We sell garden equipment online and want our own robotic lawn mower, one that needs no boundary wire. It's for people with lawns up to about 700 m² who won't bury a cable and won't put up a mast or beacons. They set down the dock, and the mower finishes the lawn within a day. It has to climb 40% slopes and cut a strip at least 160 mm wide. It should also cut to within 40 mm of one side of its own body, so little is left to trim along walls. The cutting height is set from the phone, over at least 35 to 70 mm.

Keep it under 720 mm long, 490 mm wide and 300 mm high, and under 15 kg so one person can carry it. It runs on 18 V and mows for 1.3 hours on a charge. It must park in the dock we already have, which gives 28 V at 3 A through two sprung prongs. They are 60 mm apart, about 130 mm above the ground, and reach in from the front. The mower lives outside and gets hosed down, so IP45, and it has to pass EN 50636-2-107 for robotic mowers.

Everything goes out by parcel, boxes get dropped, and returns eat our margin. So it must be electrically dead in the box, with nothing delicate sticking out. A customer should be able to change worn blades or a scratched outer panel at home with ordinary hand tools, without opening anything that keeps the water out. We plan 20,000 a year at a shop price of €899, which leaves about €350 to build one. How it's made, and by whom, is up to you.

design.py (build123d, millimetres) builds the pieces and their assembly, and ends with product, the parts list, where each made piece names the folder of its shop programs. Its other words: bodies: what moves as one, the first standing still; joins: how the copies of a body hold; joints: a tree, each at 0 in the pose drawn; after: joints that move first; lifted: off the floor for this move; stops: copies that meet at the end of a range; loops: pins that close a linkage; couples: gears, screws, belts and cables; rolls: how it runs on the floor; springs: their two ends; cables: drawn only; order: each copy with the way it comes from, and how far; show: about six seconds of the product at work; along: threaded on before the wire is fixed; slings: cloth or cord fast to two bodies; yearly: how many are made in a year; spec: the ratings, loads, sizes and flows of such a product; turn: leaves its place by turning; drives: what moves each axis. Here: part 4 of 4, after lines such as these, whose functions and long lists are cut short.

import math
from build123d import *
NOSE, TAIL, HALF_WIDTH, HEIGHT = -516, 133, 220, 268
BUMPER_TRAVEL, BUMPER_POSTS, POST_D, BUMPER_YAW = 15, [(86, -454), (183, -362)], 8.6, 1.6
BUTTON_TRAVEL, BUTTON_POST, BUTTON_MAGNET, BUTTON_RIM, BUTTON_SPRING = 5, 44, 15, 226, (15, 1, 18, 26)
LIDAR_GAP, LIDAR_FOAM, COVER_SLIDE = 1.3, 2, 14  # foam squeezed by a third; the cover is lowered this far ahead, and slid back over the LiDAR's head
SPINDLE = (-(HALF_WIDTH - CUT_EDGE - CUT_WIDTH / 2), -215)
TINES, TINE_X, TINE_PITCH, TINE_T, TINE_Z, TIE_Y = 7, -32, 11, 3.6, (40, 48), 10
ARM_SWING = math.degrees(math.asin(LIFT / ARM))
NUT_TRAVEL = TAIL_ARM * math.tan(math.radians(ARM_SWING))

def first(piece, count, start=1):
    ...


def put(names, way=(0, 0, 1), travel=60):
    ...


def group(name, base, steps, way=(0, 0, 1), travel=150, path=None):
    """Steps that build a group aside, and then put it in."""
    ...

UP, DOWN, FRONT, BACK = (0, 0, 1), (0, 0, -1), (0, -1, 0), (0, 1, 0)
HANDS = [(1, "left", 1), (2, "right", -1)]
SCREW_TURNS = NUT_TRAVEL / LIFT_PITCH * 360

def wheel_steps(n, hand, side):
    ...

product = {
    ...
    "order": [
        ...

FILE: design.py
        *group("cover", "Cover-1", [
            put("Left strip-1", (-1, 0, 0), 30), put("Right strip-1", (1, 0, 0), 30), *group("bezel", "Bezel-1", [put(["LiDAR window-1", "Emitter window-1"], FRONT)], FRONT, 100), put(first("Bezel screw", 4), BACK, 20),
            *group("panel", "Top panel-1", [put("Display window-1"), put(first("Rain electrode", 2)), put(first("Ring terminal", 2, 3), DOWN), put(first("Electrode nut", 2), DOWN)]), put(first("Panel screw", 6), DOWN),
        ], path=[[0, -COVER_SLIDE, 0], [0, 0, 200]]), put("Rear cover-1", UP, 200), put(first("Cover screw", 12), DOWN, 150),
        put("Left guard-1", (1, 0, 0)), put("Right guard-1", (-1, 0, 0)), put(first("Guard screw", 6), DOWN),
        *group("shield", "Shield-1", [put(first("Insert", 4, 4), DOWN)], DOWN, 60), put(first("Shield screw", 4), DOWN), put("Hub-1", DOWN), put("Disc screw-1", DOWN),
        *group("disc", "Disc-1", [put(first("Insert", 3), DOWN), put(first("Blade", 3), DOWN), put(first("Blade screw", 3), DOWN)], DOWN, 60), put(first("Disc screw", 3, 2), DOWN),
        put("Anti-jam guard-1", DOWN), put(first("Grille screw", 4), DOWN),
        put("Battery pad-1", DOWN, 90), put("Battery-1", DOWN, 90), put("Strap-1", DOWN), put(first("Strap screw", 2), DOWN), *group("hatch", "Hatch-1", [put("Hatch gasket-1")], DOWN, 60), put(first("Hatch screw", 6), DOWN),
        *[step for hand in HANDS for step in wheel_steps(*hand)],
    ],
    "show": [
        {"move": {"deck lift": -SCREW_TURNS, "lower arm": 0}, "seconds": 1.2},
        {"move": {"roll": 250, "disc": -1800, "lower arm": ARM_SWING}, "seconds": 1.2, "steady": True},
        {"move": {"roll": 500, "disc": -3600, "lower arm": 0}, "seconds": 1.2, "steady": True},
        {"move": {"bumper": BUMPER_TRAVEL}, "seconds": 0.3},
        {"move": {"roll": 250, "disc": -5400, "bumper": 0, "deck lift": SCREW_TURNS, "lower arm": 0, "left caster.turn": 180, "right caster.turn": -180}, "seconds": 1.6},
        {"move": {"stop button": BUTTON_TRAVEL}, "seconds": 0.4},
    ],
    "spec": {
        "size": [2 * HALF_WIDTH, TAIL - NOSE, HEIGHT], "grams": 13300, "volts": 18, "watts": 68, "run_hours": 1.3,
        "ip": 45,
        "work": [{"drive": "deck lift", "by": "motor", "out": "lift nut", "travel": 2 * NUT_TRAVEL, "newtons": 80, "rated": 250}],
        "loads": [
            {"on": "Bumper-1", "newtons": 250, "way": BACK, "at": [0, NOSE, 80]},  # a collision at full speed
            {"on": "Anti-jam guard-1", "newtons": 50, "way": UP, "at": [SPINDLE[0] + TINE_X - 2 * TINE_PITCH, SPINDLE[1], TINE_Z[0]]},  # a firm finger
            {"joint": "stop button", "newtons": 100},  # a slap of the hand
        ],
    },
}
